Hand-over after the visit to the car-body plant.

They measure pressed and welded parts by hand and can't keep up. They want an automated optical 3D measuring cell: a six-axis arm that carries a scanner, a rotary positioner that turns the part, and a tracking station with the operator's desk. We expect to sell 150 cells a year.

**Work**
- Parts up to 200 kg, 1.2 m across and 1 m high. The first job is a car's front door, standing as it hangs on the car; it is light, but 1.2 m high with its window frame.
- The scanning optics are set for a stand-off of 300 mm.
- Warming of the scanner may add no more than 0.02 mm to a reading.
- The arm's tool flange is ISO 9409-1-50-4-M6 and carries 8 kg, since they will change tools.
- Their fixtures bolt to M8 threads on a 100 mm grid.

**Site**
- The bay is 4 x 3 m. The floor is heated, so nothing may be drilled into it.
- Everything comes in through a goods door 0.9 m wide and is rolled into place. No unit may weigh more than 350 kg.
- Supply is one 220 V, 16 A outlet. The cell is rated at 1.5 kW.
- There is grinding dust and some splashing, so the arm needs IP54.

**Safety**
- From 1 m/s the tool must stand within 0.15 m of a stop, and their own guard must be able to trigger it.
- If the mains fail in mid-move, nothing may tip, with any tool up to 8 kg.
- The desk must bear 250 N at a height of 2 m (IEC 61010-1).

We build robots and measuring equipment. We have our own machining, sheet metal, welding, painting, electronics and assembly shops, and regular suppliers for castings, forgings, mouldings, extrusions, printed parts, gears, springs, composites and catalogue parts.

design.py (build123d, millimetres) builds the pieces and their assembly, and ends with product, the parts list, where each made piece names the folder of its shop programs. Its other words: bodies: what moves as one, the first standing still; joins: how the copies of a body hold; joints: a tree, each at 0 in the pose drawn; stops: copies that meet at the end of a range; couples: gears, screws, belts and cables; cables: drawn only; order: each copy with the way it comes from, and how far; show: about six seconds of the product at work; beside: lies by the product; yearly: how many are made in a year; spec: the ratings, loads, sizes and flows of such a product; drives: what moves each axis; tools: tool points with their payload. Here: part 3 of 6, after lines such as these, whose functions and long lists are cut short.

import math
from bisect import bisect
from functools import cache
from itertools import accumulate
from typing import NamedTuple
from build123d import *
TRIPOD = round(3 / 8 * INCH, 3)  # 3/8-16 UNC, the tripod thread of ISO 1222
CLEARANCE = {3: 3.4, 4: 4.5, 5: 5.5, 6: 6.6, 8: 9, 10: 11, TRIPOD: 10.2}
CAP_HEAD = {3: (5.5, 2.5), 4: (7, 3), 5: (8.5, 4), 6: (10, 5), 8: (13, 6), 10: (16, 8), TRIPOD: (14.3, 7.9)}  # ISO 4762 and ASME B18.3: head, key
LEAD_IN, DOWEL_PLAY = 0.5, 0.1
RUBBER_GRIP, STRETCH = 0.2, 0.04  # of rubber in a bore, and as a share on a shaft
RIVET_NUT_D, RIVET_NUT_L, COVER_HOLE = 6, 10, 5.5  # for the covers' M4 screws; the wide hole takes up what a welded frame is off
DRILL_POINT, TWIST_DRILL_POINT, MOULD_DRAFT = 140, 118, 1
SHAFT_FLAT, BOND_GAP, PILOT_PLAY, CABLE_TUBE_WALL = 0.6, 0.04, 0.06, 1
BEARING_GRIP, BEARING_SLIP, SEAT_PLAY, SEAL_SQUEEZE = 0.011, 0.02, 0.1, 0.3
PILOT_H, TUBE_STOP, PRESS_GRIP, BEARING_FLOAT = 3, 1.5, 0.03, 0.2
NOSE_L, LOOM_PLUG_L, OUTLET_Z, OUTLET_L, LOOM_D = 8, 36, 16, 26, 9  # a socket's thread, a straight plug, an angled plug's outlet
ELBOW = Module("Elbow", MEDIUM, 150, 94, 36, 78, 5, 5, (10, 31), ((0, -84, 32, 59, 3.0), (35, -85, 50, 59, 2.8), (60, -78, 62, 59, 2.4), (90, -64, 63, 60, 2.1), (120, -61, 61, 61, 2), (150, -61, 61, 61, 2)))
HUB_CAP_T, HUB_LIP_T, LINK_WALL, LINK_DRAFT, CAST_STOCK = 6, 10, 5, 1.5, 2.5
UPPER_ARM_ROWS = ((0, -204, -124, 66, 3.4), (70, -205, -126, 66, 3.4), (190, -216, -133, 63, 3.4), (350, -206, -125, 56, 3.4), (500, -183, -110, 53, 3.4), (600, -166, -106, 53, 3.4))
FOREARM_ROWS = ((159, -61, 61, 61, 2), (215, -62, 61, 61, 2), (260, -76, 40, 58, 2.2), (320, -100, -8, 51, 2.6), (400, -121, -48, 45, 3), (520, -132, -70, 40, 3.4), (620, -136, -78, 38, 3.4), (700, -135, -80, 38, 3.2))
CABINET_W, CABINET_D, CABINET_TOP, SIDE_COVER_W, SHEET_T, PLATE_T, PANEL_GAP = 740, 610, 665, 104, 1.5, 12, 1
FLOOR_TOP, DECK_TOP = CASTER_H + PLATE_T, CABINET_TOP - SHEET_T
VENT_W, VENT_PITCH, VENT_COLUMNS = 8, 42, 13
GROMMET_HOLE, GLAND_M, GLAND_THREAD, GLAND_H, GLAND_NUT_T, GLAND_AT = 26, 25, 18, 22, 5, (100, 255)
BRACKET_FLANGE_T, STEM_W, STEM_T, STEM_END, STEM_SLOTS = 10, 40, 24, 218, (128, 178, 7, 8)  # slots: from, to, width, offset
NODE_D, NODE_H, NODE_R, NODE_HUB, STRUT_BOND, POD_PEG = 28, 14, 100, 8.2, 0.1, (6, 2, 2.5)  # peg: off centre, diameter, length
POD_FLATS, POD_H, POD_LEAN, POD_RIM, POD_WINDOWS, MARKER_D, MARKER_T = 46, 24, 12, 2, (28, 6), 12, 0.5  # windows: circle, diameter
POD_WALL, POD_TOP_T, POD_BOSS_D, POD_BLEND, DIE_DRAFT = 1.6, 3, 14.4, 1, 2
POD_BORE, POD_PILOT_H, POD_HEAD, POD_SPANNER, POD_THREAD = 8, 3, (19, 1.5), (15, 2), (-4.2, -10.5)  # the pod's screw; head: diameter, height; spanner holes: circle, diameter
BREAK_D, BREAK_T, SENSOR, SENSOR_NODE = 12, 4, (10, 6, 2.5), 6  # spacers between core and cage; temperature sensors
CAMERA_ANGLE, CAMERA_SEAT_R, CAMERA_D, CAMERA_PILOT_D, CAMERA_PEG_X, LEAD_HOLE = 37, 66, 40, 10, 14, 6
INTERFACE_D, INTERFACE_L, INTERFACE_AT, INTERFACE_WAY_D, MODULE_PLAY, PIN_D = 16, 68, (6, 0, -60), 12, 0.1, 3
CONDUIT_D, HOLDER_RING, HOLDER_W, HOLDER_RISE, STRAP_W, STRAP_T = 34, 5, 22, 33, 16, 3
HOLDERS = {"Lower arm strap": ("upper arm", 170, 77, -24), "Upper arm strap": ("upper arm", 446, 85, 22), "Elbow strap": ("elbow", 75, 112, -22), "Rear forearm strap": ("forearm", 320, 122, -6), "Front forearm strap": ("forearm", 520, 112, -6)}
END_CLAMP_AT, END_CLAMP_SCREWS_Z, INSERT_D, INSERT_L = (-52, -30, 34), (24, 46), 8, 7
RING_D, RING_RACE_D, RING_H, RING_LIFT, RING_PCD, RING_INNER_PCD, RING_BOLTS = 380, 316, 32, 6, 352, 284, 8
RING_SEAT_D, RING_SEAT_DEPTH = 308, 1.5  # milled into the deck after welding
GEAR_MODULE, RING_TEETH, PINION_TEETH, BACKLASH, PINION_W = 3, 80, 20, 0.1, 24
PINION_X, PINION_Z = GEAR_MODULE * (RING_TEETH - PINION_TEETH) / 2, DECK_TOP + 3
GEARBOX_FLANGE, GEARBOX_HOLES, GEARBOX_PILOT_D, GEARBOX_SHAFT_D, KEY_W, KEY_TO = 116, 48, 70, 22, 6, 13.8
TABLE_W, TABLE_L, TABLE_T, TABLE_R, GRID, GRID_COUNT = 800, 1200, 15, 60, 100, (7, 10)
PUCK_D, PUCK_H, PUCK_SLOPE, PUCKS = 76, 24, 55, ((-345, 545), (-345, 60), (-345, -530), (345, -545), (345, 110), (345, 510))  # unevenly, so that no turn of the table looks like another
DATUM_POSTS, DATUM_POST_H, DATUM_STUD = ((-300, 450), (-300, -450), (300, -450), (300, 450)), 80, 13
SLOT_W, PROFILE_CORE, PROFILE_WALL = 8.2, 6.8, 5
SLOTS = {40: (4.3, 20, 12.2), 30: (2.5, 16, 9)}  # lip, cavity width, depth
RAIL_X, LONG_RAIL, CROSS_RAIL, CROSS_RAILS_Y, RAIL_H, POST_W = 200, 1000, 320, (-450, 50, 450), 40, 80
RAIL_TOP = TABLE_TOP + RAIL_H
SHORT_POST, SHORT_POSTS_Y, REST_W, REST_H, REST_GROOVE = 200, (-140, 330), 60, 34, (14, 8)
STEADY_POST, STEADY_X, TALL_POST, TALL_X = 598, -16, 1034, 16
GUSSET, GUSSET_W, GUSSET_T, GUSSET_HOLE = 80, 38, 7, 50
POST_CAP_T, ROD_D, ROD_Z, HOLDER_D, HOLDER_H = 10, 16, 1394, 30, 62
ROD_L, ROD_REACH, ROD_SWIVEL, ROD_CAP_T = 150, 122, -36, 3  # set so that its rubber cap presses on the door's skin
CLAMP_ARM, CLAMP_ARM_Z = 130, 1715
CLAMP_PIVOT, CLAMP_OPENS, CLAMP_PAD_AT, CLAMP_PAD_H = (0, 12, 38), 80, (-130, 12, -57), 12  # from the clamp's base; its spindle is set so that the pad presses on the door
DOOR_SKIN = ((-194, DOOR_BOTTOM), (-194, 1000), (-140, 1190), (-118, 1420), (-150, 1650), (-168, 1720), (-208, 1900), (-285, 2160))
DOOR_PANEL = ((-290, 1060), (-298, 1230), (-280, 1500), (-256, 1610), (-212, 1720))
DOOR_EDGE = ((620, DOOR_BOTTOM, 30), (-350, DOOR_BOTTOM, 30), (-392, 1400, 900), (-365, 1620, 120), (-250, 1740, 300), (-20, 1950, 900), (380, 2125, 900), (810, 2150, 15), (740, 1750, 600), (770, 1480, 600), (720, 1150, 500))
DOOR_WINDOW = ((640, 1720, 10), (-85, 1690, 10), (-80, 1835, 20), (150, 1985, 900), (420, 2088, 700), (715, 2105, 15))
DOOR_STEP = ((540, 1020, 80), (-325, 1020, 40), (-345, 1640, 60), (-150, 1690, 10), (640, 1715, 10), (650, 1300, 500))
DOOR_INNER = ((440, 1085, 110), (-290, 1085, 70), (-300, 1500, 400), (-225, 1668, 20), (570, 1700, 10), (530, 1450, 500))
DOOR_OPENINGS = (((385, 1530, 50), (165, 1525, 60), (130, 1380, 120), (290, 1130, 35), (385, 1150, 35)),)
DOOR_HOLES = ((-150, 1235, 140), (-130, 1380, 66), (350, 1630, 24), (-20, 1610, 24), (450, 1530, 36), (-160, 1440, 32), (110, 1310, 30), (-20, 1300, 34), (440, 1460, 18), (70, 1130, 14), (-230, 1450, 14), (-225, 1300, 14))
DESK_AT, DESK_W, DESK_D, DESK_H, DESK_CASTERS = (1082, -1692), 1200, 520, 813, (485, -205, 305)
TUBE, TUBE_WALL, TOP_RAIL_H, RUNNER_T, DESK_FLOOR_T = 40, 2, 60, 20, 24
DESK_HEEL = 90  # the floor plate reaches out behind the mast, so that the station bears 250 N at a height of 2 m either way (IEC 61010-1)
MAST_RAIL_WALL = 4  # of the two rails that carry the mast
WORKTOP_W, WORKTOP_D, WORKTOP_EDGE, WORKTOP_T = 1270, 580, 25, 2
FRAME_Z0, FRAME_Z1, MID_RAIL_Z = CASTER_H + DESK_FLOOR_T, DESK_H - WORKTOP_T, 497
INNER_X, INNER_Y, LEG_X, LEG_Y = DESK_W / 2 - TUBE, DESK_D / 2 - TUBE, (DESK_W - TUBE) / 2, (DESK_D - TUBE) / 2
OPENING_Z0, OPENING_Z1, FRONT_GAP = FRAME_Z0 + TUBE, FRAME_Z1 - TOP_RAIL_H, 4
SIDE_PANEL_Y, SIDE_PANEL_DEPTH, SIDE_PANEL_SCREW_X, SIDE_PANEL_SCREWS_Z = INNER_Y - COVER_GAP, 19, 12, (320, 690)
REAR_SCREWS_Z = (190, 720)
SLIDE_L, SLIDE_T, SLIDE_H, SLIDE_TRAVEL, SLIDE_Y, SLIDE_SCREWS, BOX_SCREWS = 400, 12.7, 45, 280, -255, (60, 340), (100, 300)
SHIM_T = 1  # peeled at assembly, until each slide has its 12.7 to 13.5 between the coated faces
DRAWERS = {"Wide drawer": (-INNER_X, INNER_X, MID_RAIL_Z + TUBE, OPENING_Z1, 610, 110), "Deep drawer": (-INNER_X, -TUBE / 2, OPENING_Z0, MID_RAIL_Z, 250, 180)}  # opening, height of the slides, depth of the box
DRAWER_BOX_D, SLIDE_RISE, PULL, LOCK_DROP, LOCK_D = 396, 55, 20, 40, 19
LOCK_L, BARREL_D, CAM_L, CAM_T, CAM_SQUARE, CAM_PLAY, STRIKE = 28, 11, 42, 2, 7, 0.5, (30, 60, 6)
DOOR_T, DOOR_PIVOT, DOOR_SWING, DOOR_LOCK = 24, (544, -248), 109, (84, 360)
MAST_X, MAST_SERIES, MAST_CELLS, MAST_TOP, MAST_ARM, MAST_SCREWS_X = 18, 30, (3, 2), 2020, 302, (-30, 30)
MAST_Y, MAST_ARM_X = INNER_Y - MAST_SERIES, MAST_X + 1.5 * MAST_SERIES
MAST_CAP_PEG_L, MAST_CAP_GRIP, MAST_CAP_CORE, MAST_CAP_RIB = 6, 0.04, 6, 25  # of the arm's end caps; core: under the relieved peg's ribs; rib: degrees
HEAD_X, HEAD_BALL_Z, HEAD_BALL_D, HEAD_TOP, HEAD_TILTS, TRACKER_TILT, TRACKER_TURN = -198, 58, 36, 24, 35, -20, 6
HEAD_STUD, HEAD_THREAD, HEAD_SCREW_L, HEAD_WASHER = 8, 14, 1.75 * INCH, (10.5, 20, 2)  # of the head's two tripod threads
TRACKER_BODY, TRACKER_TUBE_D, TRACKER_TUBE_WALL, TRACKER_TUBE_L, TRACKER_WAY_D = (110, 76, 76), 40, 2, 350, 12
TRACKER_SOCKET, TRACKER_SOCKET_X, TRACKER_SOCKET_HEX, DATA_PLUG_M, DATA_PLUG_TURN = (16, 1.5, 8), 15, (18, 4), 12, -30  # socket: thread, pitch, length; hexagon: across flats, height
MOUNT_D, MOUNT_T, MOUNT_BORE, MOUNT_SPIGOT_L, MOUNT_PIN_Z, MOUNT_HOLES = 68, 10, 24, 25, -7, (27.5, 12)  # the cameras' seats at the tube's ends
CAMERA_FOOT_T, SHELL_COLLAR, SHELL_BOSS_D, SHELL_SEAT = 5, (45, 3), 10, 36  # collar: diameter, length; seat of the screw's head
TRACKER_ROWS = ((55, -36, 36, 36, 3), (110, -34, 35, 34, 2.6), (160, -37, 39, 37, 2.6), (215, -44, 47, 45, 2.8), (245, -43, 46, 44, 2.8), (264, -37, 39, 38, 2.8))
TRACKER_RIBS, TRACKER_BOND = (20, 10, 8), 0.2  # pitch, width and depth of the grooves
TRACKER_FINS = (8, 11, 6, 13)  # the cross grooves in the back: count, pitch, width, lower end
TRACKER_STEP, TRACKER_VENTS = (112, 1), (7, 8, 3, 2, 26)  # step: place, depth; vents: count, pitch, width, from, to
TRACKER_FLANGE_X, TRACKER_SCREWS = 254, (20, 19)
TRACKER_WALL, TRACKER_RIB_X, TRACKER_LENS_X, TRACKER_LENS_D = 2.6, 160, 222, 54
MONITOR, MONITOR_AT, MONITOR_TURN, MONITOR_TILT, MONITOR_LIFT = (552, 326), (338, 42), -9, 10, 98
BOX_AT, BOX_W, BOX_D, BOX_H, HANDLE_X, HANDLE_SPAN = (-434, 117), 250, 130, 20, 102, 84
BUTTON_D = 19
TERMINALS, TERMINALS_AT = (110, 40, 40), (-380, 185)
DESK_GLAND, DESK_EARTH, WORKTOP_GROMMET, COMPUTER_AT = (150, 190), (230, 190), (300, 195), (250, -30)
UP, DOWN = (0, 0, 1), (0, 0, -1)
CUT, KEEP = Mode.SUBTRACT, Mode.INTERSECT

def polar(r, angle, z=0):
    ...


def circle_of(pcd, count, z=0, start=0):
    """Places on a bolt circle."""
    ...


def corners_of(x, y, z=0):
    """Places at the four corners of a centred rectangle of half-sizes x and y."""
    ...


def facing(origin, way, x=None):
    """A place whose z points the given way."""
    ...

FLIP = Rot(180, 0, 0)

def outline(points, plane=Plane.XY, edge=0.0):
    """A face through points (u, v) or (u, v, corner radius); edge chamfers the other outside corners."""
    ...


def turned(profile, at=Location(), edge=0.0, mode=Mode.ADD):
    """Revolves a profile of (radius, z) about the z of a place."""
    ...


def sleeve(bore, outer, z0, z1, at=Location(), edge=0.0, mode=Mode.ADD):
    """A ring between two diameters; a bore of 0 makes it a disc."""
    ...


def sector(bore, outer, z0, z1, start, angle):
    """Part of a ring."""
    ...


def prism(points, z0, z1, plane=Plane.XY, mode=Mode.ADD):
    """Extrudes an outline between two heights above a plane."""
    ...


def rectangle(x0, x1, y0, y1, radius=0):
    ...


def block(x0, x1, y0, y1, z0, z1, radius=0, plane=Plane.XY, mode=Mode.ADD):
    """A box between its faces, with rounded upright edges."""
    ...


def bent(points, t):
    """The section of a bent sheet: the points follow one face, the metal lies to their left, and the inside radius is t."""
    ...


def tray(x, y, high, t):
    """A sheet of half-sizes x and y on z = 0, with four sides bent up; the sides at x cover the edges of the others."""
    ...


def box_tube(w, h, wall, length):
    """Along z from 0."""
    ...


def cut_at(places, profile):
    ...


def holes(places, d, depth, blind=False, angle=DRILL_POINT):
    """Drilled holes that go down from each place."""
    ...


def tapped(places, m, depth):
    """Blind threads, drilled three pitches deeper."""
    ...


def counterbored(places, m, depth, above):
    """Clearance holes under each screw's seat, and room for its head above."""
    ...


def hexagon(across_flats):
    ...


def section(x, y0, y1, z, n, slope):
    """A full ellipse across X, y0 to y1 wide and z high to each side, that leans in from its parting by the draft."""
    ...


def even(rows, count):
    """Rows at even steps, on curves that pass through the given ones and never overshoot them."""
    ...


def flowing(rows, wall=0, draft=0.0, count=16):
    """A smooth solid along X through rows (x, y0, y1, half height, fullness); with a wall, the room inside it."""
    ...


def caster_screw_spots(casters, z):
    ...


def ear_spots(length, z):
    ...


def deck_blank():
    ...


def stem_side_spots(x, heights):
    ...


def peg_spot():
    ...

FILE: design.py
def pod_ring(z, inset=0):
    flat = POD_FLATS / 2 - inset - max(z - POD_RIM, 0) * math.tan(math.radians(POD_LEAN))
    return outline([(*tuple(polar(flat / math.cos(math.pi / 5), 36 + 72 * k))[:2], 14 - inset) for k in range(5)], Plane.XY.offset(z)).outer_wire()


def pod_room():
    """The hollow under a pod, round its boss."""
    ceiling, r = POD_H - POD_TOP_T, POD_BOSS_D / 2
    with BuildPart() as room:
        add(Solid.make_loft([pod_ring(z, POD_WALL) for z in (0, POD_RIM, ceiling)], True))
        add(Solid.make_cone(r, r + ceiling * math.tan(math.radians(DIE_DRAFT)), ceiling), mode=CUT)
        fillet(room.edges().group_by(Axis.Z)[-1], POD_BLEND)
    return room.part


@cache
def make_marker_pod():
    """A five-sided bell of the cage's metal, bonded on its node; its screw centres it in a reamed bore, and a peg clocks it."""
    (circle, window), (head, sunk) = POD_WINDOWS, POD_HEAD
    with BuildPart() as part:
        add(Solid.make_loft([pod_ring(z) for z in (0, POD_RIM, POD_H)], True))
        add(pod_room(), mode=CUT)
        sleeve(0, POD_PEG[1], -POD_PEG[2], 0, peg_spot())
        cut_at(circle_of(circle, 5, POD_H, 36), [(0, 0), (window / 2, 0), (window / 2 - 0.3, -POD_TOP_T), (0, -POD_TOP_T)])
        cut_at([Pos(0, 0, POD_H)], [(0, 0), (head / 2 + 0.45, 0), (head / 2 + 0.2, -sunk), (0, -sunk)])
        holes([Pos(0, 0, POD_H)], POD_BORE, POD_H)
    return part.part


@cache
def make_pod_screw():
    """A fitted screw. Its flat head backs the top marker, and a pin spanner turns it outside the marker's edge."""
    (head, sunk), (circle, pin), (start, tip), fit = POD_HEAD, POD_SPANNER, POD_THREAD, (POD_BORE - BEARING_SLIP) / 2
    with BuildPart() as part:
        turned([(0, tip), (2, tip), (2, start, 0), (1.5, start), (1.5, start + 2), (fit, start + 2), (fit, POD_H - sunk), (head / 2, POD_H - sunk, 0), (head / 2, POD_H, 0), (0, POD_H)], edge=0.4)
        holes(circle_of(circle, 2, POD_H), pin, sunk)
    return part.part


@cache
def make_sensor():
    length, width, high = SENSOR
    with BuildPart() as part:
        block(-length / 2, length / 2, -width / 2, width / 2, 0, high, 1)
    return part.part


@cache
def make_marker():
    with BuildPart() as part:
        sleeve(0, MARKER_D, 0, MARKER_T)
    return part.part


@cache
def make_scanner_camera():
    with BuildPart() as part:
        sleeve(0, CAMERA_D, 0, 30, edge=1)
        sleeve(0, CAMERA_PILOT_D - MODULE_PLAY, -3, 0)
        sleeve(0, PIN_D - MODULE_PLAY, -3, 0, Pos(CAMERA_PEG_X, 0))
        turned([(0, 0), (17, 0), (17, 20), (8, 20), (8, 17), (0, 18)], Pos(-3, 0, 22) * Rot(0, CAMERA_ANGLE + 8, 0), 1)
    return part.part


@cache
def make_round_module(d, length):
    with BuildPart() as part:
        sleeve(0, d - MODULE_PLAY, 0, length, edge=0.5)
    return part.part


def surface_point(rows, x, turn):
    """On a link's skin at x, at an angle round it: the point and the outward way."""
    _, y0, y1, high, n = min(even(rows, 1 + int(rows[-1][0] - rows[0][0])), key=lambda row: abs(row[0] - x))
    c, s = tuple(polar(1, turn))[:2]
    half = (y1 - y0) / 2
    reach = (abs(c / half) ** n + abs(s / high) ** n) ** (-1 / n)
    normal = Vector(0, math.copysign(abs(reach * c / half) ** (n - 1), c) / half, math.copysign(abs(reach * s / high) ** (n - 1), s) / high)
    return Vector(x, (y0 + y1) / 2 + reach * c, reach * s), normal.normalized()


LINK_ROWS = {"upper arm": UPPER_ARM_ROWS, "elbow": ELBOW.rows, "forearm": FOREARM_ROWS}


def holder_spot(name):
    link, x, turn, yaw = HOLDERS[name]
    point, normal = surface_point(LINK_ROWS[link], x, turn)
    return facing(point + normal * (STRAP_T + 0.6), normal, (1, 0, 0)) * Rot(0, 0, yaw)


@cache
def make_strap(name):
    link, x, _, _ = HOLDERS[name]
    rows = LINK_ROWS[link]
    fine, slope = even(rows, 1 + int(rows[-1][0] - rows[0][0])), math.tan(math.radians(LINK_DRAFT * (link == "upper arm")))
    band = lambda more, half: Solid.make_loft([section(r[0], r[1] - more, r[2] + more, r[3] + more, r[4], slope) for r in fine if abs(abs(r[0] - x) - half) < 0.5], True)
    with BuildPart() as part:
        add(band(STRAP_T + 0.7, STRAP_W // 2))
        add(band(0, STRAP_W // 2 + 1), mode=CUT)
    return part.part


@cache
def make_conduit_holder():
    with BuildPart() as part:
        block(-7, 7, -12, 12, 0, HOLDER_RISE - CONDUIT_D / 2 - 1, 2)
        sleeve(CONDUIT_D + 1, CONDUIT_D + 2 * HOLDER_RING, -HOLDER_W / 2, HOLDER_W / 2, facing((0, 0, HOLDER_RISE), (1, 0, 0)), 1)
        block(-6, 6, CONDUIT_D / 2 + 2, CONDUIT_D / 2 + 11, HOLDER_RISE - 8, HOLDER_RISE + 8, 1.5)
    return part.part


def knob_spot():
    x, y, z = END_CLAMP_AT
    return Pos(x, y, z) * Rot(0, 0, 250) * facing((CONDUIT_D / 2 + 9, 0, 0), (1, 0, 0))


@cache
def make_end_clamp():
    """Holds the conduit's end beside the stem; a knob screw locks it."""
    (x, y, z), face = END_CLAMP_AT, -STEM_W / 2
    with BuildPart() as part:
        block(face - 6, face, -STEM_T / 2 - 14, STEM_T / 2, z - 13, END_CLAMP_SCREWS_Z[1] + 24, 2)
        block(x, face - 1, y - 4, -STEM_T / 2, z - 12, z + 12)
        sleeve(0, CONDUIT_D + 14, -14, 14, Pos(x, y, z), 1)
        sleeve(0, 14, -6, 0, knob_spot())
        cut_at([Pos(x, y, z)], [(0, -15), (CONDUIT_D / 2 + 0.5, -15), (CONDUIT_D / 2 + 0.5, 10), (6, 10), (6, 15), (0, 15)])
        holes([knob_spot()], 6.4, 10)
        holes([knob_spot()], INSERT_D, INSERT_L)
        counterbored(stem_side_spots(face - 6, [v + 16 for v in END_CLAMP_SCREWS_Z]), 5, 6, 30)
    return part.part


@cache
def make_threaded_insert():
    with BuildPart() as part:
        sleeve(6, INSERT_D, -INSERT_L, 0, edge=0.3)
    return part.part


@cache
def make_clamp_knob():
    with BuildPart() as part:
        turned([(0, -9.5), (3, -9.5), (3, 1), (7, 1), (13, 5, 1), (13, 13, 4), (0, 15)])
    return part.part


def tooth_flank(teeth, radii, thinner):
    """Angles from a tooth's middle to its involute flank, at the radii."""
    pitch_r, pressure = GEAR_MODULE * teeth / 2, math.radians(20)
    base_r, roll = pitch_r * math.cos(pressure), lambda a: math.tan(a) - a
    return [math.degrees((math.pi * GEAR_MODULE / 2 - thinner) / 2 / pitch_r + roll(pressure) - roll(math.acos(min(base_r / r, 1)))) for r in radii]


def toothed(teeth, root, tip, thinner, z):
    """A spur gear's face, with a tooth on +x."""
    base = GEAR_MODULE * teeth / 2 * math.cos(math.radians(20))
    start = max(root, base)
    radii = [start + (tip - start) * (k / 4) ** 1.5 for k in range(5)]
    angles, edges = tooth_flank(teeth, radii, thinner), []
    for k in range(teeth):
        mid, step = 360 * k / teeth, 360 / teeth
        up, down = ([polar(r, mid + side * a, z) for r, a in zip(radii, angles)] for side in (-1, 1))
        edges += [Edge.make_spline(up), Edge.make_three_point_arc(up[-1], polar(tip, mid, z), down[-1]), Edge.make_spline(down[::-1])]
        gap = [polar(root, mid + angles[0], z), polar(root, mid + step / 2, z), polar(root, mid + step - angles[0], z)]
        edges.append(Edge.make_three_point_arc(*gap))
        if start > root:
            edges += [Edge.make_line(down[0], gap[0]), Edge.make_line(gap[2], polar(start, mid + step - angles[0], z))]
    return Face(Wire(edges))


def keyed_bore(z0, z1, play=0, mode=CUT):
    sleeve(0, GEARBOX_SHAFT_D + play, z0, z1, mode=mode)
    block(0, KEY_TO - 0.3 * (mode != CUT), -(KEY_W + play) / 2, (KEY_W + play) / 2, z0, z1, mode=mode)


@cache
def make_pinion():
    r = GEAR_MODULE * PINION_TEETH / 2
    with BuildPart() as part:
        add(Solid.extrude(toothed(PINION_TEETH, r - 1.25 * GEAR_MODULE, r + GEAR_MODULE, BACKLASH, 0), (0, 0, PINION_W)))
        keyed_bore(0, PINION_W)
    return part.part


@cache
def make_pinion_washer():
    with BuildPart() as part:
        sleeve(CLEARANCE[6], 32, 0, 3)
    return part.part


@cache
def make_slewing_outer_ring():
    with BuildPart() as part:
        sleeve(RING_RACE_D + 0.4, RING_D, 0, RING_H, edge=LEAD_IN)
        counterbored(circle_of(RING_PCD, RING_BOLTS, RING_H - 9, 180 / RING_BOLTS), 8, RING_H - 9, 9)
    return part.part


@cache
def make_slewing_gear_ring():
    r = GEAR_MODULE * RING_TEETH / 2
    with BuildPart() as part:
        sleeve(0, RING_RACE_D, 0, RING_H, edge=1)
        add(Solid.extrude(toothed(RING_TEETH, r - 0.85 * GEAR_MODULE, r + 1.25 * GEAR_MODULE, -BACKLASH / 2, 0), (0, 0, RING_H)), mode=CUT)
        holes(circle_of(RING_INNER_PCD, RING_BOLTS, RING_H, 180 / RING_BOLTS), 8, 22)
    return part.part


@cache
def make_table_servo():
    """Planetary gearbox and servo, hanging from its flange at z = 0."""
    half = GEARBOX_FLANGE / 2
    with BuildPart() as part:
        block(-half, half, -half, half, -10, 0, 8)
        sleeve(0, GEARBOX_PILOT_D - PILOT_PLAY, 0, 5, edge=LEAD_IN)
        sleeve(0, 90, -110, -10, edge=1)
        block(-40, 40, -40, 40, -270, -110, 8)
        sleeve(0, 74, -295, -270, edge=3)
        block(-15, 15, 40, 58, -262, -232, 2)
        holes(corners_of(GEARBOX_HOLES, GEARBOX_HOLES), CLEARANCE[8], 10)
        holes([Pos(0, 0, 5)], 30.1, 30)
    return part.part

@cache
def make_table_servo_shaft():
    shoulder = PINION_Z - DECK_TOP + PLATE_T
    with BuildPart() as part:
        sleeve(0, 30, -24.9, shoulder)
        keyed_bore(shoulder, shoulder + PINION_W - 0.5, -0.05, Mode.ADD)
        holes([Pos(0, 0, shoulder + PINION_W - 0.5)], 6, 16)
    return part.part


@cache
def make_table_deck():
    with BuildPart() as part:
        deck_blank()
        sleeve(RING_SEAT_D, RING_D + SEAT_PLAY, PLATE_T - RING_SEAT_DEPTH, PLATE_T, mode=CUT)
        holes([Pos(PINION_X, 0, PLATE_T)], GEARBOX_PILOT_D, PLATE_T)
        holes([Pos(PINION_X, 0) * p for p in corners_of(GEARBOX_HOLES, GEARBOX_HOLES, PLATE_T)], 8, PLATE_T)
        holes(circle_of(RING_PCD, RING_BOLTS, PLATE_T, 180 / RING_BOLTS), 8, PLATE_T)
    return part.part


def grid_spots(z):
    spots = [Pos((i - (GRID_COUNT[0] - 1) / 2) * GRID, (j - (GRID_COUNT[1] - 1) / 2) * GRID, z) for i in range(GRID_COUNT[0]) for j in range(GRID_COUNT[1])]
    return [at for at in spots if abs(math.hypot(at.position.X, at.position.Y) - RING_INNER_PCD / 2) > 20]


@cache
def make_table_plate():
    with BuildPart() as part:
        block(-TABLE_W / 2, TABLE_W / 2, -TABLE_L / 2, TABLE_L / 2, 0, TABLE_T, TABLE_R)
        counterbored(circle_of(RING_INNER_PCD, RING_BOLTS, TABLE_T - 8.5, 180 / RING_BOLTS), 8, TABLE_T, 9)
        holes(grid_spots(TABLE_T) + [Pos(*at, TABLE_T) for at in PUCKS], 8, TABLE_T)
    return part.part


def puck_marker_spots():
    slope = (PUCK_H - 5) / math.sin(math.radians(PUCK_SLOPE))
    return [Rot(0, 0, 60 * k) * Pos(PUCK_D / 2, 0, 5) * Rot(0, PUCK_SLOPE, 0) * Pos(-slope / 2, 0, -1) for k in range(6)]


@cache
def make_puck():
    top = PUCK_D / 2 - (PUCK_H - 5) / math.tan(math.radians(PUCK_SLOPE))
    with BuildPart() as part:
        turned([(4.5, 0), (PUCK_D / 2, 0), (PUCK_D / 2, 5), (top, PUCK_H), (7, PUCK_H), (7, PUCK_H - 9), (4.5, PUCK_H - 9)])
        cut_at(puck_marker_spots(), [(0, 0), (6.5, 0), (6.5, 3), (0, 3)])
    return part.part


@cache
def make_datum_post():
    with BuildPart() as part:
        turned([(0, -DATUM_STUD), (4, -DATUM_STUD), (4, -3, 0), (3.1, -3), (3.1, 0), (20, 0), (20, 36), (14, 42), (9, 42), (9, DATUM_POST_H - 20), (14, DATUM_POST_H - 20, 0), (14, DATUM_POST_H), (0, DATUM_POST_H)], edge=0.8)
    return part.part


def slotted(series, across, high):
    """The section of a slotted profile, so many cells across and high: its outline, its core holes and its hollow."""
    lip, cavity, depth = SLOTS[series]
    w, h, points = across * series / 2, high * series / 2, []
    slot = [(SLOT_W / 2, 0), (SLOT_W / 2, lip), (cavity / 2, lip), (cavity / 2, lip + 2), (SLOT_W / 2, depth)]
    for turn, half, out, count in ((0, w, h, across), (90, h, w, high), (180, w, h, across), (270, h, w, high)):
        side = [(-half + 1, -out, 0), *((series * (k + 0.5) - half + u, v - out, 0) for k in range(count) for u, v in [(-u, v) for u, v in slot] + slot[::-1]), (half - 1, -out, 0)]
        points += [tuple(Vector(*p).rotate(Axis.Z, turn))[:2] for p in side]
    cores = [(series * (i + 0.5) - w, series * (j + 0.5) - h) for i in range(across) for j in range(high)]
    a, b = w - series / 2 - 7, h - series / 2 - 7
    hollow = rectangle(-a, a, -b, b) if high > 1 else rectangle((cavity - series) / 2 + 2.5, (series - cavity) / 2 - 2.5, PROFILE_WALL - h, h - PROFILE_WALL) if across > 1 else None
    return points, cores, hollow


def profile(series, across, high, length):
    points, cores, hollow = slotted(series, across, high)
    prism(points, 0, length)
    holes([Pos(*at, length) for at in cores], PROFILE_CORE, length)
    if hollow:
        prism(hollow, 0, length, mode=CUT)


def threaded_cores(cores, z, way):
    holes([facing((*at, z), way) for at in cores], 8, 24)


POST_CORES = ((-20, -20), (20, 20))


LONG_RAIL_SCREWS, CROSS_RAIL_SCREWS = (-450, -50, 450), (-100, 100)


@cache
def make_rail(length, posts, across_post):
    """Lies along its z from 0, with y up; posts stand on it at the given places from its middle."""
    with BuildPart() as part:
        profile(40, 2, 1, length)
        counterbored([facing((0, PROFILE_WALL - RAIL_H / 2, length / 2 + w), (0, 1, 0)) for w in (LONG_RAIL_SCREWS if length == LONG_RAIL else CROSS_RAIL_SCREWS)], 8, PROFILE_WALL, RAIL_H)
        counterbored([facing((u, 14 - RAIL_H / 2, length / 2 + at + across_post * u), (0, -1, 0)) for at in posts for u in (-20, 20)], 8, RAIL_H, 15)
    return part.part


@cache
def make_post(length, cross_hole=None):
    with BuildPart() as part:
        profile(40, 2, 2, length)
        threaded_cores(POST_CORES, 0, DOWN)
        if cross_hole:
            holes([facing((POST_W / 2, -20, cross_hole), (1, 0, 0))], CLEARANCE[8], POST_W)
        else:
            threaded_cores(POST_CORES, length, UP)
    return part.part


@cache
def make_clamp_arm():
    with BuildPart() as part:
        profile(40, 1, 1, CLAMP_ARM)
        threaded_cores([(0, 0)], 0, DOWN)
    return part.part


@cache
def make_gusset():
    with BuildPart() as part:
        prism([(0, 0), (GUSSET, 0), (GUSSET, GUSSET_T + 2), (GUSSET_T + 2, GUSSET), (0, GUSSET)], -GUSSET_W / 2, GUSSET_W / 2, Plane.XZ)
        block(GUSSET_T, GUSSET, 4 - GUSSET_W / 2, GUSSET_W / 2 - 4, GUSSET_T, GUSSET, mode=CUT)
        holes(gusset_screw_spots(), CLEARANCE[8], GUSSET_T)
    return part.part


def gusset_screw_spots():
    return [facing((GUSSET_HOLE - 20, 0, GUSSET_T), UP, (1, 0, 0)), facing((GUSSET_T, 0, GUSSET_HOLE), (1, 0, 0), UP)]


@cache
def make_slot_nut(series, m):
    """Lies along x behind a slot's lips; z = 0 is the profile's face."""
    lip, cavity, depth = SLOTS[series]
    with BuildPart() as part:
        prism([(-3.9, -1), (-3.9, -lip), (-cavity / 2 + 2, -lip), (-cavity / 2 + 2, -lip - 2), (-3.9, 1.5 - depth), (3.9, 1.5 - depth), (cavity / 2 - 2, -lip - 2), (cavity / 2 - 2, -lip), (3.9, -lip), (3.9, -1)], -11, 11, Plane.YZ)
        holes([Location()], m, depth)
    return part.part


@cache
def make_door_rest():
    width, depth = REST_GROOVE
    with BuildPart() as part:
        block(-REST_W / 2, REST_W / 2, -REST_W / 2, REST_W / 2, 0, REST_H)
        block(-width / 2, width / 2, -REST_W, REST_W, REST_H - depth, REST_H, mode=CUT)
        counterbored([Pos(*at, 14) for at in POST_CORES], 8, 14, REST_H)
    return part.part


@cache
def make_post_cap():
    with BuildPart() as part:
        block(-POST_W / 2, POST_W / 2, -POST_W / 2, POST_W / 2, 0, POST_CAP_T, 3)
        holes([Pos(*at, POST_CAP_T) for at in POST_CORES], CLEARANCE[8], POST_CAP_T)
        holes([Pos(0, 0, POST_CAP_T)], CLEARANCE[8], POST_CAP_T)
    return part.part


ROD_RISE = ROD_Z - RAIL_TOP - STEADY_POST - POST_CAP_T


@cache
def make_rod_holder():
    with BuildPart() as part:
        sleeve(0, HOLDER_D, 0, HOLDER_H, edge=1)
        holes([facing((HOLDER_D / 2, 0, ROD_RISE), (1, 0, 0))], ROD_D + 0.5, HOLDER_D)
        holes([Pos(0, 0, HOLDER_H)], 8, HOLDER_H - ROD_RISE)
        tapped([FLIP], 8, 13)
    return part.part


def skin_x(z):
    (x0, z0), (x1, z1) = next(pair for pair in zip(DOOR_SKIN, DOOR_SKIN[1:]) if pair[1][1] >= z)
    return x0 + (x1 - x0) * (z - z0) / (z1 - z0)


@cache
def make_steady_rod():
    with BuildPart() as part:
        sleeve(0, ROD_D, 0, ROD_L)
    return part.part


@cache
def make_rod_cap():
    r = (1 - STRETCH) * ROD_D / 2
    with BuildPart() as part:
        turned([(r, -14), (r + 2, -14), (r + 2, ROD_CAP_T, 5), (0, ROD_CAP_T), (0, 0), (r, 0)])
    return part.part


CLAMP_PLANE, CLAMP_AXIS = Plane.XZ.offset(-CLAMP_PIVOT[1]), facing(CLAMP_PIVOT, (0, 1, 0))


@cache
def make_toggle_clamp():
    """Its base lies on z = 0; the cheeks stand beside the screws."""
    with BuildPart() as part:
        block(-30, 30, -12, 21, 0, 4, 3)
        prism([(-12, 4), (12, 4), (10, 46, 6), (-8, 46, 6)], -7, 7, CLAMP_PLANE)
        block(-20, 20, 4, 50, -4.1, 4.1, 0, CLAMP_PLANE, CUT)
        sleeve(0, 6, -7, 7, CLAMP_AXIS)
        holes([Pos(x, 0, 4) for x in (-21, 21)], CLEARANCE[6], 4)
    return part.part


@cache
def make_clamp_lever():
    """Shut: arm, handle and spindle reach along -x over the door's waist."""
    x, y, z = CLAMP_PAD_AT
    with BuildPart() as part:
        prism([(7, 32, 4), (7, 46, 4), (x - 9, 16, 3), (x - 7, 4)], -4, 4, CLAMP_PLANE)
        prism([(-14, 38), (-44, 62, 3), (-24, 84, 2), (-18, 79, 2), (-31, 64), (-4, 42)], -4, 4, CLAMP_PLANE)
        sleeve(0, 8, z + CLAMP_PAD_H, 24, Pos(x, y))
        sleeve(0, 6.1, -5, 5, CLAMP_AXIS, mode=CUT)
    return part.part


@cache
def make_clamp_pad():
    with BuildPart() as part:
        turned([(0, 0), (8, 0, 2), (7, CLAMP_PAD_H), (0, CLAMP_PAD_H)], Pos(CLAMP_PAD_AT))
    return part.part


def door_layer(points, near, far, mode=Mode.ADD):
    """What lies inside an outline and between two curves."""
    curve = lambda run: [(x, z, 150 if 0 < k < len(run) - 1 and min(z - run[k - 1][1], run[k + 1][1] - z) > 60 else 0) for k, (x, z) in enumerate(run)]
    band = Solid.extrude(outline(curve(near) + curve(far)[::-1], Plane.XZ.offset(500)), (0, 1500, 0))
    add(band & Solid.extrude(outline(points, Plane.YZ), (-400, 0, 0)), mode=mode)


@cache
def make_door():
    """A car's front door, which the cell measures."""
    inward = lambda run, by: [(x - by, z) for x, z in run]
    step = [((x + u) / 2 - 6, z) for (x, z), u in ((p, skin_x(p[1])) for p in DOOR_PANEL)]
    with BuildPart() as part:
        door_layer(DOOR_EDGE, DOOR_SKIN, inward(DOOR_SKIN[:5], 12) + inward(DOOR_SKIN[5:], 30))
        door_layer(DOOR_STEP, inward(DOOR_SKIN, 6), [(step[0][0] + 6, 1000), *step[1:], (step[-1][0], 1730)])
        door_layer(DOOR_INNER, inward(DOOR_SKIN, 8), DOOR_PANEL)
        prism(DOOR_WINDOW, -400, 0, Plane.YZ, CUT)
        door_layer(rectangle(-250, 410, 1115, 1560, 60), inward(DOOR_SKIN, 3), inward(DOOR_PANEL, -3), CUT)
        door_layer(rectangle(-215, 500, 1572, 1600, 12), inward(DOOR_PANEL, -8), inward(DOOR_PANEL, 9), CUT)
        for opening in DOOR_OPENINGS:
            prism(opening, -400, -230, Plane.YZ, CUT)
        for y, z, d in DOOR_HOLES:
            holes([facing((-400, y, z), (-1, 0, 0))], d, 180)
        for x, z, w, h in ((-212, 1245, 36, 58), (-262, 1341, 22, 28), (-198, 1545, 12, 12)):
            block(x - w / 2, x + w / 2, z - h / 2, z + h / 2, 255, 400, 5, Plane.XZ, CUT)
    return part.part


@cache
def make_desk_floor():
    with BuildPart() as part:
        prism([(-DESK_W / 2, -DESK_D / 2, 3), (DESK_W / 2, -DESK_D / 2, 3), *((side * DESK_W / 2, DESK_D / 2 + DESK_HEEL, 30) for side in (1, -1))], 0, DESK_FLOOR_T)
        holes(caster_screw_spots(DESK_CASTERS, DESK_FLOOR_T), CLEARANCE[8], DESK_FLOOR_T)
        holes([Pos(*DESK_GLAND, DESK_FLOOR_T)], GROMMET_HOLE, DESK_FLOOR_T)
        holes([Pos(*DESK_GLAND, DESK_FLOOR_T - PLATE_T)], 50, DESK_FLOOR_T - PLATE_T)  # sinks the gland's nut, which its thread reaches through 12 mm
        holes([Pos(*DESK_EARTH, DESK_FLOOR_T)], 6, DESK_FLOOR_T)
        holes([Pos(*TERMINALS_AT) * p for p in ear_spots(TERMINALS[0], DESK_FLOOR_T)], 5, DESK_FLOOR_T)
    return part.part


def leg_nut_spots(hand, rear):
    """Toward the side panel, and behind for the rear panel."""
    side = [facing((hand * (TUBE / 2 - SIDE_PANEL_SCREW_X), TUBE / 2, z - FRAME_Z0), (0, 1, 0)) for z in SIDE_PANEL_SCREWS_Z]
    return side + [facing((0, -TUBE / 2, z - FRAME_Z0), (0, -1, 0)) for z in REAR_SCREWS_Z * rear]


@cache
def make_desk_leg(hand, rear):
    with BuildPart() as part:
        box_tube(TUBE, TUBE, TUBE_WALL, FRAME_Z1 - FRAME_Z0)
        holes(leg_nut_spots(hand, rear), RIVET_NUT_D, TUBE_WALL + 1)
    return part.part


def pivot_nut_spots(side):
    return [facing((DOOR_PIVOT[1] + LEG_Y, side * TUBE / 2, INNER_X + DOOR_PIVOT[0]), (0, side, 0))]


@cache
def make_member(high, length, pivot=0, mast=False, casters=False):
    """A length of the frame's tube along z, with y up; pivot: the side of the door's pivot. The mast's screws pass the far wall, and bear on the near one; the casters' pass both."""
    with BuildPart() as part:
        box_tube(TUBE, high, MAST_RAIL_WALL if mast else TUBE_WALL, length)
        if pivot:
            holes(pivot_nut_spots(pivot), RIVET_NUT_D, TUBE_WALL + 1)
        if casters:
            holes([facing((0, high / 2, INNER_X + at.position.X), (0, 1, 0)) for at in caster_screw_spots(DESK_CASTERS, 0) if at.position.Y == -LEG_Y], CAP_HEAD[8][0] + 2, high)
        if mast:
            for side, d in ((1, 13), (-1, 7)):
                holes([facing((side * TUBE / 2, 0, INNER_X + MAST_X + x), (side, 0, 0)) for x in MAST_SCREWS_X], d, MAST_RAIL_WALL + 1)
    return part.part


def runner_nut_spots():
    return [facing((RUNNER_T / 2, 0, INNER_Y + SLIDE_Y + y), (1, 0, 0)) for y in SLIDE_SCREWS]


@cache
def make_runner():
    with BuildPart() as part:
        box_tube(RUNNER_T, TUBE, TUBE_WALL, 2 * INNER_Y)
        holes(runner_nut_spots(), RIVET_NUT_D, TUBE_WALL + 1)
    return part.part


@cache
def make_worktop():
    """Lies upside down in its own frame."""
    w, d = (n * MAST_SERIES / 2 + 1 for n in MAST_CELLS)
    with BuildPart() as part:
        tray(WORKTOP_W / 2, WORKTOP_D / 2, WORKTOP_EDGE, WORKTOP_T)
        block(MAST_X - w, MAST_X + w, -MAST_Y - d, -MAST_Y + d, 0, WORKTOP_T, 1, mode=CUT)
        block(BOX_AT[0] - 85, BOX_AT[0] + 85, -BOX_AT[1] - 46, -BOX_AT[1] + 46, 0, WORKTOP_T, 5, mode=CUT)
        holes([Pos(WORKTOP_GROMMET[0], -WORKTOP_GROMMET[1], WORKTOP_T)], GROMMET_HOLE, WORKTOP_T)
    return part.part


def side_panel_screw_spots():
    return [facing((DESK_W / 2 - SIDE_PANEL_SCREW_X, side * (SIDE_PANEL_Y - SHEET_T), z), (0, -side, 0)) for side in (-1, 1) for z in SIDE_PANEL_SCREWS_Z]


@cache
def make_desk_side_panel():
    face, back = DESK_W / 2 - 0.5, DESK_W / 2 - 0.5 - SIDE_PANEL_DEPTH
    with BuildPart() as part:
        prism(bent([(back, -SIDE_PANEL_Y), (face, -SIDE_PANEL_Y), (face, SIDE_PANEL_Y), (back, SIDE_PANEL_Y)], SHEET_T), OPENING_Z0 + 3, OPENING_Z1 - 3)
        holes(side_panel_screw_spots(), COVER_HOLE, SHEET_T)
    return part.part


def rear_panel_spots(z):
    return [Pos(side * LEG_X, v, z) for side in (-1, 1) for v in REAR_SCREWS_Z]


@cache
def make_desk_rear_panel():
    with BuildPart() as part:
        block(6 - DESK_W / 2, DESK_W / 2 - 6, FRAME_Z0 + TUBE / 2, FRAME_Z1 - TOP_RAIL_H / 2, 0, SHEET_T, 3)
        holes(rear_panel_spots(SHEET_T), COVER_HOLE, SHEET_T)
        with BuildSketch() as vents:
            with Locations((-300, 330)), GridLocations(24, 120, 14, 2):
                SlotOverall(100, VENT_W, rotation=90)
        extrude(vents.sketch, SHEET_T, mode=CUT)
    return part.part


@cache
def make_slide_track():
    """x runs from the frame toward the drawer, y from the front."""
    h = SLIDE_H / 2
    with BuildPart() as part:
        block(0, 10, 0, SLIDE_L, -h, h)
        block(1.5, 10, 0, SLIDE_L - 2, 2.5 - h, h - 2.5, mode=CUT)
        block(1.5, 8, SLIDE_L - 18 - SLIDE_TRAVEL, SLIDE_L - 10 - SLIDE_TRAVEL, 5, 11)
        holes([facing((1.5, y, 0), (1, 0, 0)) for y in SLIDE_SCREWS], CLEARANCE[4], 1.5)
    return part.part


def slide_thread_spots(x):
    return [facing((x, y, 0), (1, 0, 0)) for y in BOX_SCREWS]


@cache
def make_slide_bar():
    h = SLIDE_H / 2 - 2.6
    with BuildPart() as part:
        block(5, SLIDE_T, 0, SLIDE_L - 2, -h, h)
        block(5, SLIDE_T - 3, 0, SLIDE_L, -12, 12, mode=CUT)
        block(2, SLIDE_T, SLIDE_L - 10, SLIDE_L - 2, 5, 11)
        holes(slide_thread_spots(SLIDE_T), 4, 3)
        holes([facing((SLIDE_T, y, 0), (1, 0, 0)) for y in SLIDE_SCREWS], 9, 3)
    return part.part


def box_half(name):
    return (DRAWERS[name][1] - DRAWERS[name][0]) / 2 - SLIDE_T - SHIM_T


BOX_FRONT_Y = SHEET_T - DESK_D / 2


@cache
def make_drawer_box(name):
    x = box_half(name)
    with BuildPart() as part:
        tray(x, DRAWER_BOX_D / 2, DRAWERS[name][5], SHEET_T)
        holes([facing((side * x, SLIDE_Y + y - BOX_FRONT_Y - DRAWER_BOX_D / 2, SLIDE_RISE), (side, 0, 0)) for side in (-1, 1) for y in BOX_SCREWS], CLEARANCE[4], SHEET_T)
    return part.part


@cache
def make_drawer_front(name):
    """Its face is at y = 0; the top edge is folded forward and down as a pull."""
    x0, x1, z0, z1, *_ = DRAWERS[name]
    half, high = (x1 - x0) / 2 - FRONT_GAP, z1 - z0 - 2 * FRONT_GAP
    with BuildPart() as part:
        prism(bent([(-12, 0), (SHEET_T, 0), (SHEET_T, high), (-PULL, high), (-PULL, high - 16)], SHEET_T), -half, half, Plane.YZ)
        holes([facing((0, 0, high - LOCK_DROP), (0, -1, 0))], LOCK_D + 0.3, SHEET_T)
    return part.part


CAM_Z = -(DOOR_T + STRIKE[2] + CAM_PLAY)


def lock_case(cam_angle):
    """The threaded case behind a front, with the peg that stops its barrel."""
    sleeve(0, LOCK_D, -LOCK_L, 0)
    sleeve(0, BARREL_D, -LOCK_L, 10, mode=CUT)
    sector(BARREL_D + 0.4, 16, CAM_Z + 0.3, -LOCK_L, cam_angle, 30)


@cache
def make_cam_lock():
    with BuildPart() as part:
        turned([(0, 0), (12, 0), (12, 2), (8, 4.5), (0, 4.5)])
        lock_case(90)
    return part.part


@cache
def make_lock_barrel():
    with BuildPart() as part:
        sleeve(0, BARREL_D - 0.1, CAM_Z, 4.5)
        sector(BARREL_D - 1, 16, CAM_Z, -LOCK_L - 0.1, 30, 240)
        block(-CAM_SQUARE / 2, CAM_SQUARE / 2, -CAM_SQUARE / 2, CAM_SQUARE / 2, CAM_Z - CAM_T + 0.1, CAM_Z)
        block(-4, 4, -1, 1, 0, 5, mode=CUT)
        holes([Pos(0, 0, CAM_Z - CAM_T + 0.1) * FLIP], 4, 8)
    return part.part


@cache
def make_lock_cam():
    half = CAM_SQUARE / 2 + 0.05
    with BuildPart() as part:
        block(-9, CAM_L, -9, 9, CAM_Z - CAM_T, CAM_Z, 8)
        block(-half, half, -half, half, CAM_Z - CAM_T, CAM_Z, mode=CUT)
    return part.part


@cache
def make_ring_nut():
    with BuildPart() as part:
        prism(hexagon(22), 0, 3)
        holes([Pos(0, 0, 3)], BUTTON_D, 3)
    return part.part


DOOR_X = (TUBE / 2 + FRONT_GAP, INNER_X - FRONT_GAP)
DOOR_Z = (OPENING_Z0 + 2, MID_RAIL_Z - 2)
DESK_DOOR_AT = facing((sum(DOOR_X) / 2, -DESK_D / 2, sum(DOOR_Z) / 2), (0, 1, 0), (1, 0, 0))


def door_pivot_spots(inset):
    return [facing((*DOOR_PIVOT, z + way * inset), (0, 0, way)) for z, way in zip(DOOR_Z, (1, -1))]


@cache
def make_desk_door():
    own = DESK_DOOR_AT.inverse()
    with BuildPart() as part:
        tray((DOOR_X[1] - DOOR_X[0]) / 2, (DOOR_Z[1] - DOOR_Z[0]) / 2, DOOR_T, SHEET_T)
        holes([own * p for p in door_pivot_spots(SHEET_T)], 6.2, SHEET_T)
        holes([own * facing((DOOR_LOCK[0], -DESK_D / 2, DOOR_LOCK[1]), (0, -1, 0))], LOCK_D + 0.3, SHEET_T)
    return part.part


@cache
def make_door_handle():
    with BuildPart() as part:
        block(-14, 14, -76, 16, 0, 5, 8)
        block(-8, 8, -70, -14, 5, 8, 4)
        sleeve(0, 15, 5, 7)
        lock_case(180)
    return part.part


@cache
def make_pivot_screw():
    with BuildPart() as part:
        turned([(0, -9), (2, -9), (2, -3.7), (3, -3.7), (3, 0), (5, 0), (5, 4), (0, 4)])
        prism(hexagon(3), 1.5, 4, mode=CUT)
    return part.part


@cache
def make_door_stop():
    """The door shuts against it; the locks' cams turn behind it."""
    out, wide, t = STRIKE
    with BuildPart() as part:
        block(0, out, -wide / 2, wide / 2, 0, t, 2)
    return part.part


def mast_cores():
    return [at for at in slotted(MAST_SERIES, *MAST_CELLS)[1] if at[0] * at[1] > 0]


@cache
def make_mast():
    with BuildPart() as part:
        profile(MAST_SERIES, *MAST_CELLS, MAST_TOP - MID_RAIL_Z)
        threaded_cores(mast_cores(), MAST_TOP - MID_RAIL_Z, UP)
    return part.part


@cache
def make_mast_arm():
    """Along its z from the mast's right edge, with y up."""
    with BuildPart() as part:
        profile(MAST_SERIES, 2, 1, MAST_ARM)
        counterbored([facing((-v, 5, 1.5 * MAST_SERIES - u), (0, 1, 0)) for u, v in mast_cores()], 8, MAST_SERIES, 12)
        holes([facing((0, MAST_SERIES / 2, MAST_ARM_X - HEAD_X), (0, 1, 0))], CLEARANCE[TRIPOD], MAST_SERIES)
    return part.part


@cache
def make_profile_cap():
    """One peg grips all round and places the cap. The other is a diamond pin: it bears on two ribs across, and takes up what the profile's cores are off along."""
    peg_d = PROFILE_CORE + MAST_CAP_GRIP
    with BuildPart() as part:
        block(-MAST_SERIES, MAST_SERIES, -MAST_SERIES / 2, MAST_SERIES / 2, 0, 3, 2)
        sleeve(0, peg_d, -MAST_CAP_PEG_L, 0, Pos(-MAST_SERIES / 2, 0))
        with Locations((MAST_SERIES / 2, 0)):
            sleeve(0, MAST_CAP_CORE, -MAST_CAP_PEG_L, 0)
            for turn in (90, 270):
                sector(MAST_CAP_CORE - 1, peg_d, -MAST_CAP_PEG_L, 0, turn - MAST_CAP_RIB / 2, MAST_CAP_RIB)
    return part.part


HEAD_PLATFORM = Pos(0, 0, HEAD_BALL_Z) * Rot(0, 0, TRACKER_TURN) * Rot(TRACKER_TILT, 0, 0) * Pos(0, 0, HEAD_TOP + 16)
HEAD_KNOBS = (facing(polar(27, 228, 38), polar(1, 228)), facing(polar(27, 320, 22), polar(1, 320)))


@cache
def make_ball_head():
    with BuildPart() as part:
        turned([(0, 0), (29, 0), (29, 12), (27, 13), (27, HEAD_BALL_Z - 6, 3), (18, HEAD_BALL_Z + 10), (0, HEAD_BALL_Z + 10)], edge=1)
        with Locations((0, 0, HEAD_BALL_Z)):
            Sphere(HEAD_BALL_D / 2 + 0.03, mode=CUT)
        holes([FLIP], TRIPOD, HEAD_THREAD)
        holes(HEAD_KNOBS, 8, 8)
    return part.part


@cache
def make_head_ball():
    """Ball, neck and platform; the platform's face is at z = 0."""
    with BuildPart() as part:
        with Locations((0, 0, -HEAD_TOP - 16)):
            Sphere(HEAD_BALL_D / 2)
        sleeve(0, 12, -HEAD_TOP - 16, -14)
        block(-30, 30, -25, 25, -14, 0, 4)
        sleeve(0, TRIPOD, 0, HEAD_STUD)
    return part.part


@cache
def make_head_knob():
    with BuildPart() as part:
        turned([(0, -8), (4, -8), (4, 10), (14, 12), (14, 28, 3), (0, 28)])
    return part.part


def tracker_socket_spots(y):
    return [facing((side * TRACKER_SOCKET_X, y, 0), (0, -1, 0), (1, 0, 0)) for side in (-1, 1)]


def fin_places():
    count, pitch, *_ = TRACKER_FINS
    return [pitch * (k - (count - 1) / 2) for k in range(count)]


@cache
def make_tracker_body():
    """Holds the carbon tube along x, the shells' collars in its ends and the two sockets in its back; it is ribbed on its top and its back."""
    (x, y, z), (pitch, width, depth), (*_, fin, fin_end) = (v / 2 for v in TRACKER_BODY), TRACKER_RIBS, TRACKER_FINS
    (m, fine, length), (collar, long) = TRACKER_SOCKET, SHELL_COLLAR
    with BuildPart() as part:
        block(-x, x, -y, y, -z, z)
        for k in (-1, 0, 1):
            block(-x, x, pitch * k - width / 2, pitch * k + width / 2, z - depth, z, mode=CUT)
        block(-x, x, -y, depth - y, -pitch - width / 2, width / 2 - pitch, mode=CUT)
        for at in fin_places():
            block(at - fin / 2, at + fin / 2, fin_end, z + fin, y - depth, y, fin / 2, Plane.XZ, CUT)
        holes([along_x(x)], TRACKER_TUBE_D + TRACKER_BOND, 2 * x)
        holes([along_x(x), Rot(0, 0, 180) * along_x(x)], collar + 2 * TRACKER_BOND, long + LEAD_IN)
        holes(tracker_socket_spots(-y), m - fine, y)
        holes(tracker_socket_spots(-y), m, length + 2 * fine)
        tapped([Pos(0, 0, -z) * FLIP], TRIPOD, HEAD_STUD + 2.5)
    return part.part


@cache
def make_tracker_socket():
    (m, _, length), (flats, high) = TRACKER_SOCKET, TRACKER_SOCKET_HEX
    with BuildPart() as part:
        sleeve(0, m, -length, 0)
        prism(hexagon(flats), 0, high)
        sleeve(0, DATA_PLUG_M, high, high + NOSE_L)
    return part.part


def mount_pin_spot():
    """In the tube's skin, on the side of the lenses."""
    return facing((0, -TRACKER_TUBE_D / 2, MOUNT_PIN_Z), (0, -1, 0))


def mount_hole_spots(z):
    """Three screws, and last the dowel."""
    one, dowel, *two = corners_of(*MOUNT_HOLES, z)
    return [one, *two, dowel]


@cache
def make_tracker_tube():
    """Its two pin holes are reamed on one line, and clock the cameras' mounts to each other."""
    with BuildPart() as part:
        sleeve(TRACKER_TUBE_D - 2 * TRACKER_TUBE_WALL, TRACKER_TUBE_D, -TRACKER_TUBE_L / 2, TRACKER_TUBE_L / 2, along_x(0))
        holes(tracker_socket_spots(-TRACKER_TUBE_D / 2), TRACKER_WAY_D, 8)
        holes([side * MOUNT_AT * mount_pin_spot() for side in TRACKER_SIDES.values()], PIN_D, 8)
    return part.part


@cache
def make_camera_mount():
    """Bonded and pinned in the tube's end. The camera is centred in its bore and clocked by a dowel; each shell has a screw in its rim."""
    bore, spigot, r = MOUNT_BORE / 2, (TRACKER_TUBE_D - TRACKER_BOND) / 2 - TRACKER_TUBE_WALL, MOUNT_D / 2
    *screws, dowel = mount_hole_spots(MOUNT_T)
    with BuildPart() as part:
        turned([(bore, -MOUNT_SPIGOT_L), (spigot, -MOUNT_SPIGOT_L), (spigot, 0), (r, 0), (r, MOUNT_T), (bore, MOUNT_T)], edge=LEAD_IN)
        holes(screws, 3, MOUNT_T)
        holes([dowel], PIN_D, MOUNT_T / 2 + LEAD_IN, blind=True)
        holes([mount_pin_spot()], PIN_D, TRACKER_TUBE_D / 2)
        tapped([facing((side * r, 0, MOUNT_T / 2), (side, 0, 0)) for side in (-1, 1)], 3, 7.5)
    return part.part


def along_x(x):
    return facing((x, 0, 0), (1, 0, 0), UP)


MOUNT_AT, TRACKER_SIDES = along_x(TRACKER_TUBE_L / 2), {"right": Location(), "left": Rot(0, 180, 0)}


def drafted_slab(x0, x1, side, draft=MOULD_DRAFT):
    """Across the tracker on one side of the parting; its ends lean in."""
    lean = 60 * math.tan(math.radians(draft))
    return Solid.extrude(outline([(x0, 0), (x1, 0), (x1 - lean, side * 60), (x0 + lean, side * 60)], Plane.XZ.offset(60)), (0, 120, 0))


@cache
def tracker_skin(side):
    """It steps in toward the tracker's middle, ends there in half a collar, and is sunk for its screw."""
    (x, depth), root, end, (collar, long), well = TRACKER_STEP, TRACKER_ROWS[0][0], TRACKER_ROWS[-1][0], SHELL_COLLAR, CAP_HEAD[3][0] / 2 + 0.5
    with BuildPart() as skin:
        add(flowing(TRACKER_ROWS, 0, MOULD_DRAFT) & drafted_slab(x, end, side))
        add(flowing(TRACKER_ROWS, depth, MOULD_DRAFT) & drafted_slab(root, x + 5, side))
        add(along_x(0) * Solid.make_cylinder(collar / 2, x) & drafted_slab(root - long, root + 2, side))
        cut_at([shell_screw_spot(side)], [(0, 0), (well, 0), (well + 0.2, 10), (0, 10)])
    return skin.part


def shell_screw_spot(side):
    return facing((TRACKER_TUBE_L / 2 + MOUNT_T / 2, 0, side * SHELL_SEAT), (0, 0, side))


def vent_places():
    count, pitch, *_ = TRACKER_VENTS
    return [TRACKER_LENS_X + pitch * (k - count / 2) for k in range(count)]

@cache
def make_tracker_shell(side):
    """One half: its collar goes into the body, a rib lies on the tube, and a boss is screwed to the camera's mount.
    The camera's fan draws air in by the slots of one half, and blows it out by the other's."""
    root, end, (*_, width, y0, y1) = TRACKER_ROWS[0][0], TRACKER_ROWS[-1][0], TRACKER_VENTS
    slot = lambda x, z, less: outline(rectangle(x - width / 2 + less, x + width / 2 - less, y0 + less, y1 - less, 1), Plane.XY.offset(side * z)).outer_wire()
    with BuildPart() as part:
        add(tracker_skin(side))
        for x0, x1 in ((root + TRACKER_WALL, TRACKER_RIB_X), (TRACKER_RIB_X + 1.2, end + 5)):
            add(flowing(TRACKER_ROWS, TRACKER_WALL, MOULD_DRAFT) & drafted_slab(x0, x1, side, 0.6), mode=CUT)
        add(shell_screw_spot(side) * Pos(0, 0, -5) * Solid.make_cone(SHELL_BOSS_D / 2, SHELL_BOSS_D / 2 + 0.3, 15) & tracker_skin(side))
        sleeve(0, MOUNT_D, -1, MOUNT_T + 1, MOUNT_AT, mode=CUT)
        holes([shell_screw_spot(side)], CLEARANCE[3], 5)
        sleeve(0, TRACKER_TUBE_D + TRACKER_BOND, 0, TRACKER_RIB_X + 5, along_x(0), mode=CUT)
        holes([facing((TRACKER_LENS_X, 60, 0), (0, 1, 0))], TRACKER_LENS_D, 40)
        add([Solid.make_loft([slot(x, 32, 0), slot(x, 48, 0.3)], True) for x in vent_places()], mode=CUT)
    return part.part


def tracker_screw_spots(x):
    return [along_x(x) * at for at in corners_of(*TRACKER_SCREWS[::-1])]


@cache
def make_tracker_end():
    """Stands on the camera's flange with four bosses, and comes off to clean the fan."""
    x, y0, y1, high, n = TRACKER_ROWS[-1]
    ring = lambda at, less: section(x + at, y0 + less, y1 - less, high - less, n, math.tan(math.radians(MOULD_DRAFT)))
    with BuildPart() as part:
        add(Solid.make_loft([ring(-1, 0), ring(4, 2), ring(7, 8)]))
        add([drafted_slab(x - 20, x + 0.1, side) for side in (-1, 1)], mode=CUT)
        add(Solid.make_loft([ring(-4, TRACKER_WALL + 0.9), ring(1, TRACKER_WALL + 0.9)], True))
        add(Solid.make_loft([ring(-5, 7), ring(3.5, 9)], True), mode=CUT)
        for at in tracker_screw_spots(TRACKER_FLANGE_X):
            sleeve(0, 11, 0, x + 5 - TRACKER_FLANGE_X, at)
        counterbored(tracker_screw_spots(x + 1), 3, x + 1 - TRACKER_FLANGE_X, 8)
    return part.part


@cache
def make_tracker_camera():
    """Its fan lies under it and blows up through the fins on its back; with 1.5 litres a second it runs about 20 K above the room."""
    end, back, foot = TRACKER_TUBE_L / 2 + MOUNT_T + CAMERA_FOOT_T, TRACKER_FLANGE_X - 7, MOUNT_AT * Pos(0, 0, MOUNT_T)
    *screws, dowel = (foot * at for at in mount_hole_spots(CAMERA_FOOT_T))
    with BuildPart() as part:
        sleeve(0, MOUNT_D - 2, 0, CAMERA_FOOT_T, foot)
        sleeve(0, MOUNT_BORE - BEARING_SLIP, -PILOT_H, 0, foot, 0.3)
        sleeve(0, DATA_PLUG_M, -PILOT_H - NOSE_L, 0, foot)
        holes(screws, CLEARANCE[3], CAMERA_FOOT_T)
        holes([dowel], PIN_D + BEARING_SLIP, CAMERA_FOOT_T)
        block(end, back, -22, 8, -24, 24)
        block(back, TRACKER_FLANGE_X, -24, 24, -24, 24)
        for x in range(round(end) + 2, back - 2, 4):
            block(x, x + 1, -33, -22, -20, 20)
        block(TRACKER_LENS_X - 15, TRACKER_LENS_X + 15, -24, 6, -32, -24, 3)
        turned([(0, 8), (24, 8), (24, 28), (15, 28), (15, 22), (0, 24)], facing((TRACKER_LENS_X, 0, 0), (0, 1, 0)))
        holes(tracker_screw_spots(TRACKER_FLANGE_X), 3, 7)
    return part.part


SCREEN_AT = Pos(0, -22, MONITOR_LIFT) * Rot(90 - MONITOR_TILT, 0, 0)


@cache
def make_monitor():
    (w, h), face = MONITOR, Plane(SCREEN_AT)
    with BuildPart() as part:
        block(-w / 2, w / 2, 0, h, -16, 0, 5, face)
        block(-170, 170, 40, 260, -42, -16, 30, face)
        block(11 - w / 2, w / 2 - 11, 18, h - 11, -2, 0, 0, face, CUT)
        block(-26, 26, 44, 70, 10, 280, 6)
        block(-120, 120, -50, 100, 0, 12, 40)
    return part.part


@cache
def make_screen():
    w, h = MONITOR
    with BuildPart() as part:
        block(11 - w / 2, w / 2 - 11, 18, h - 11, -2, -1, 0, Plane(SCREEN_AT))
    return part.part
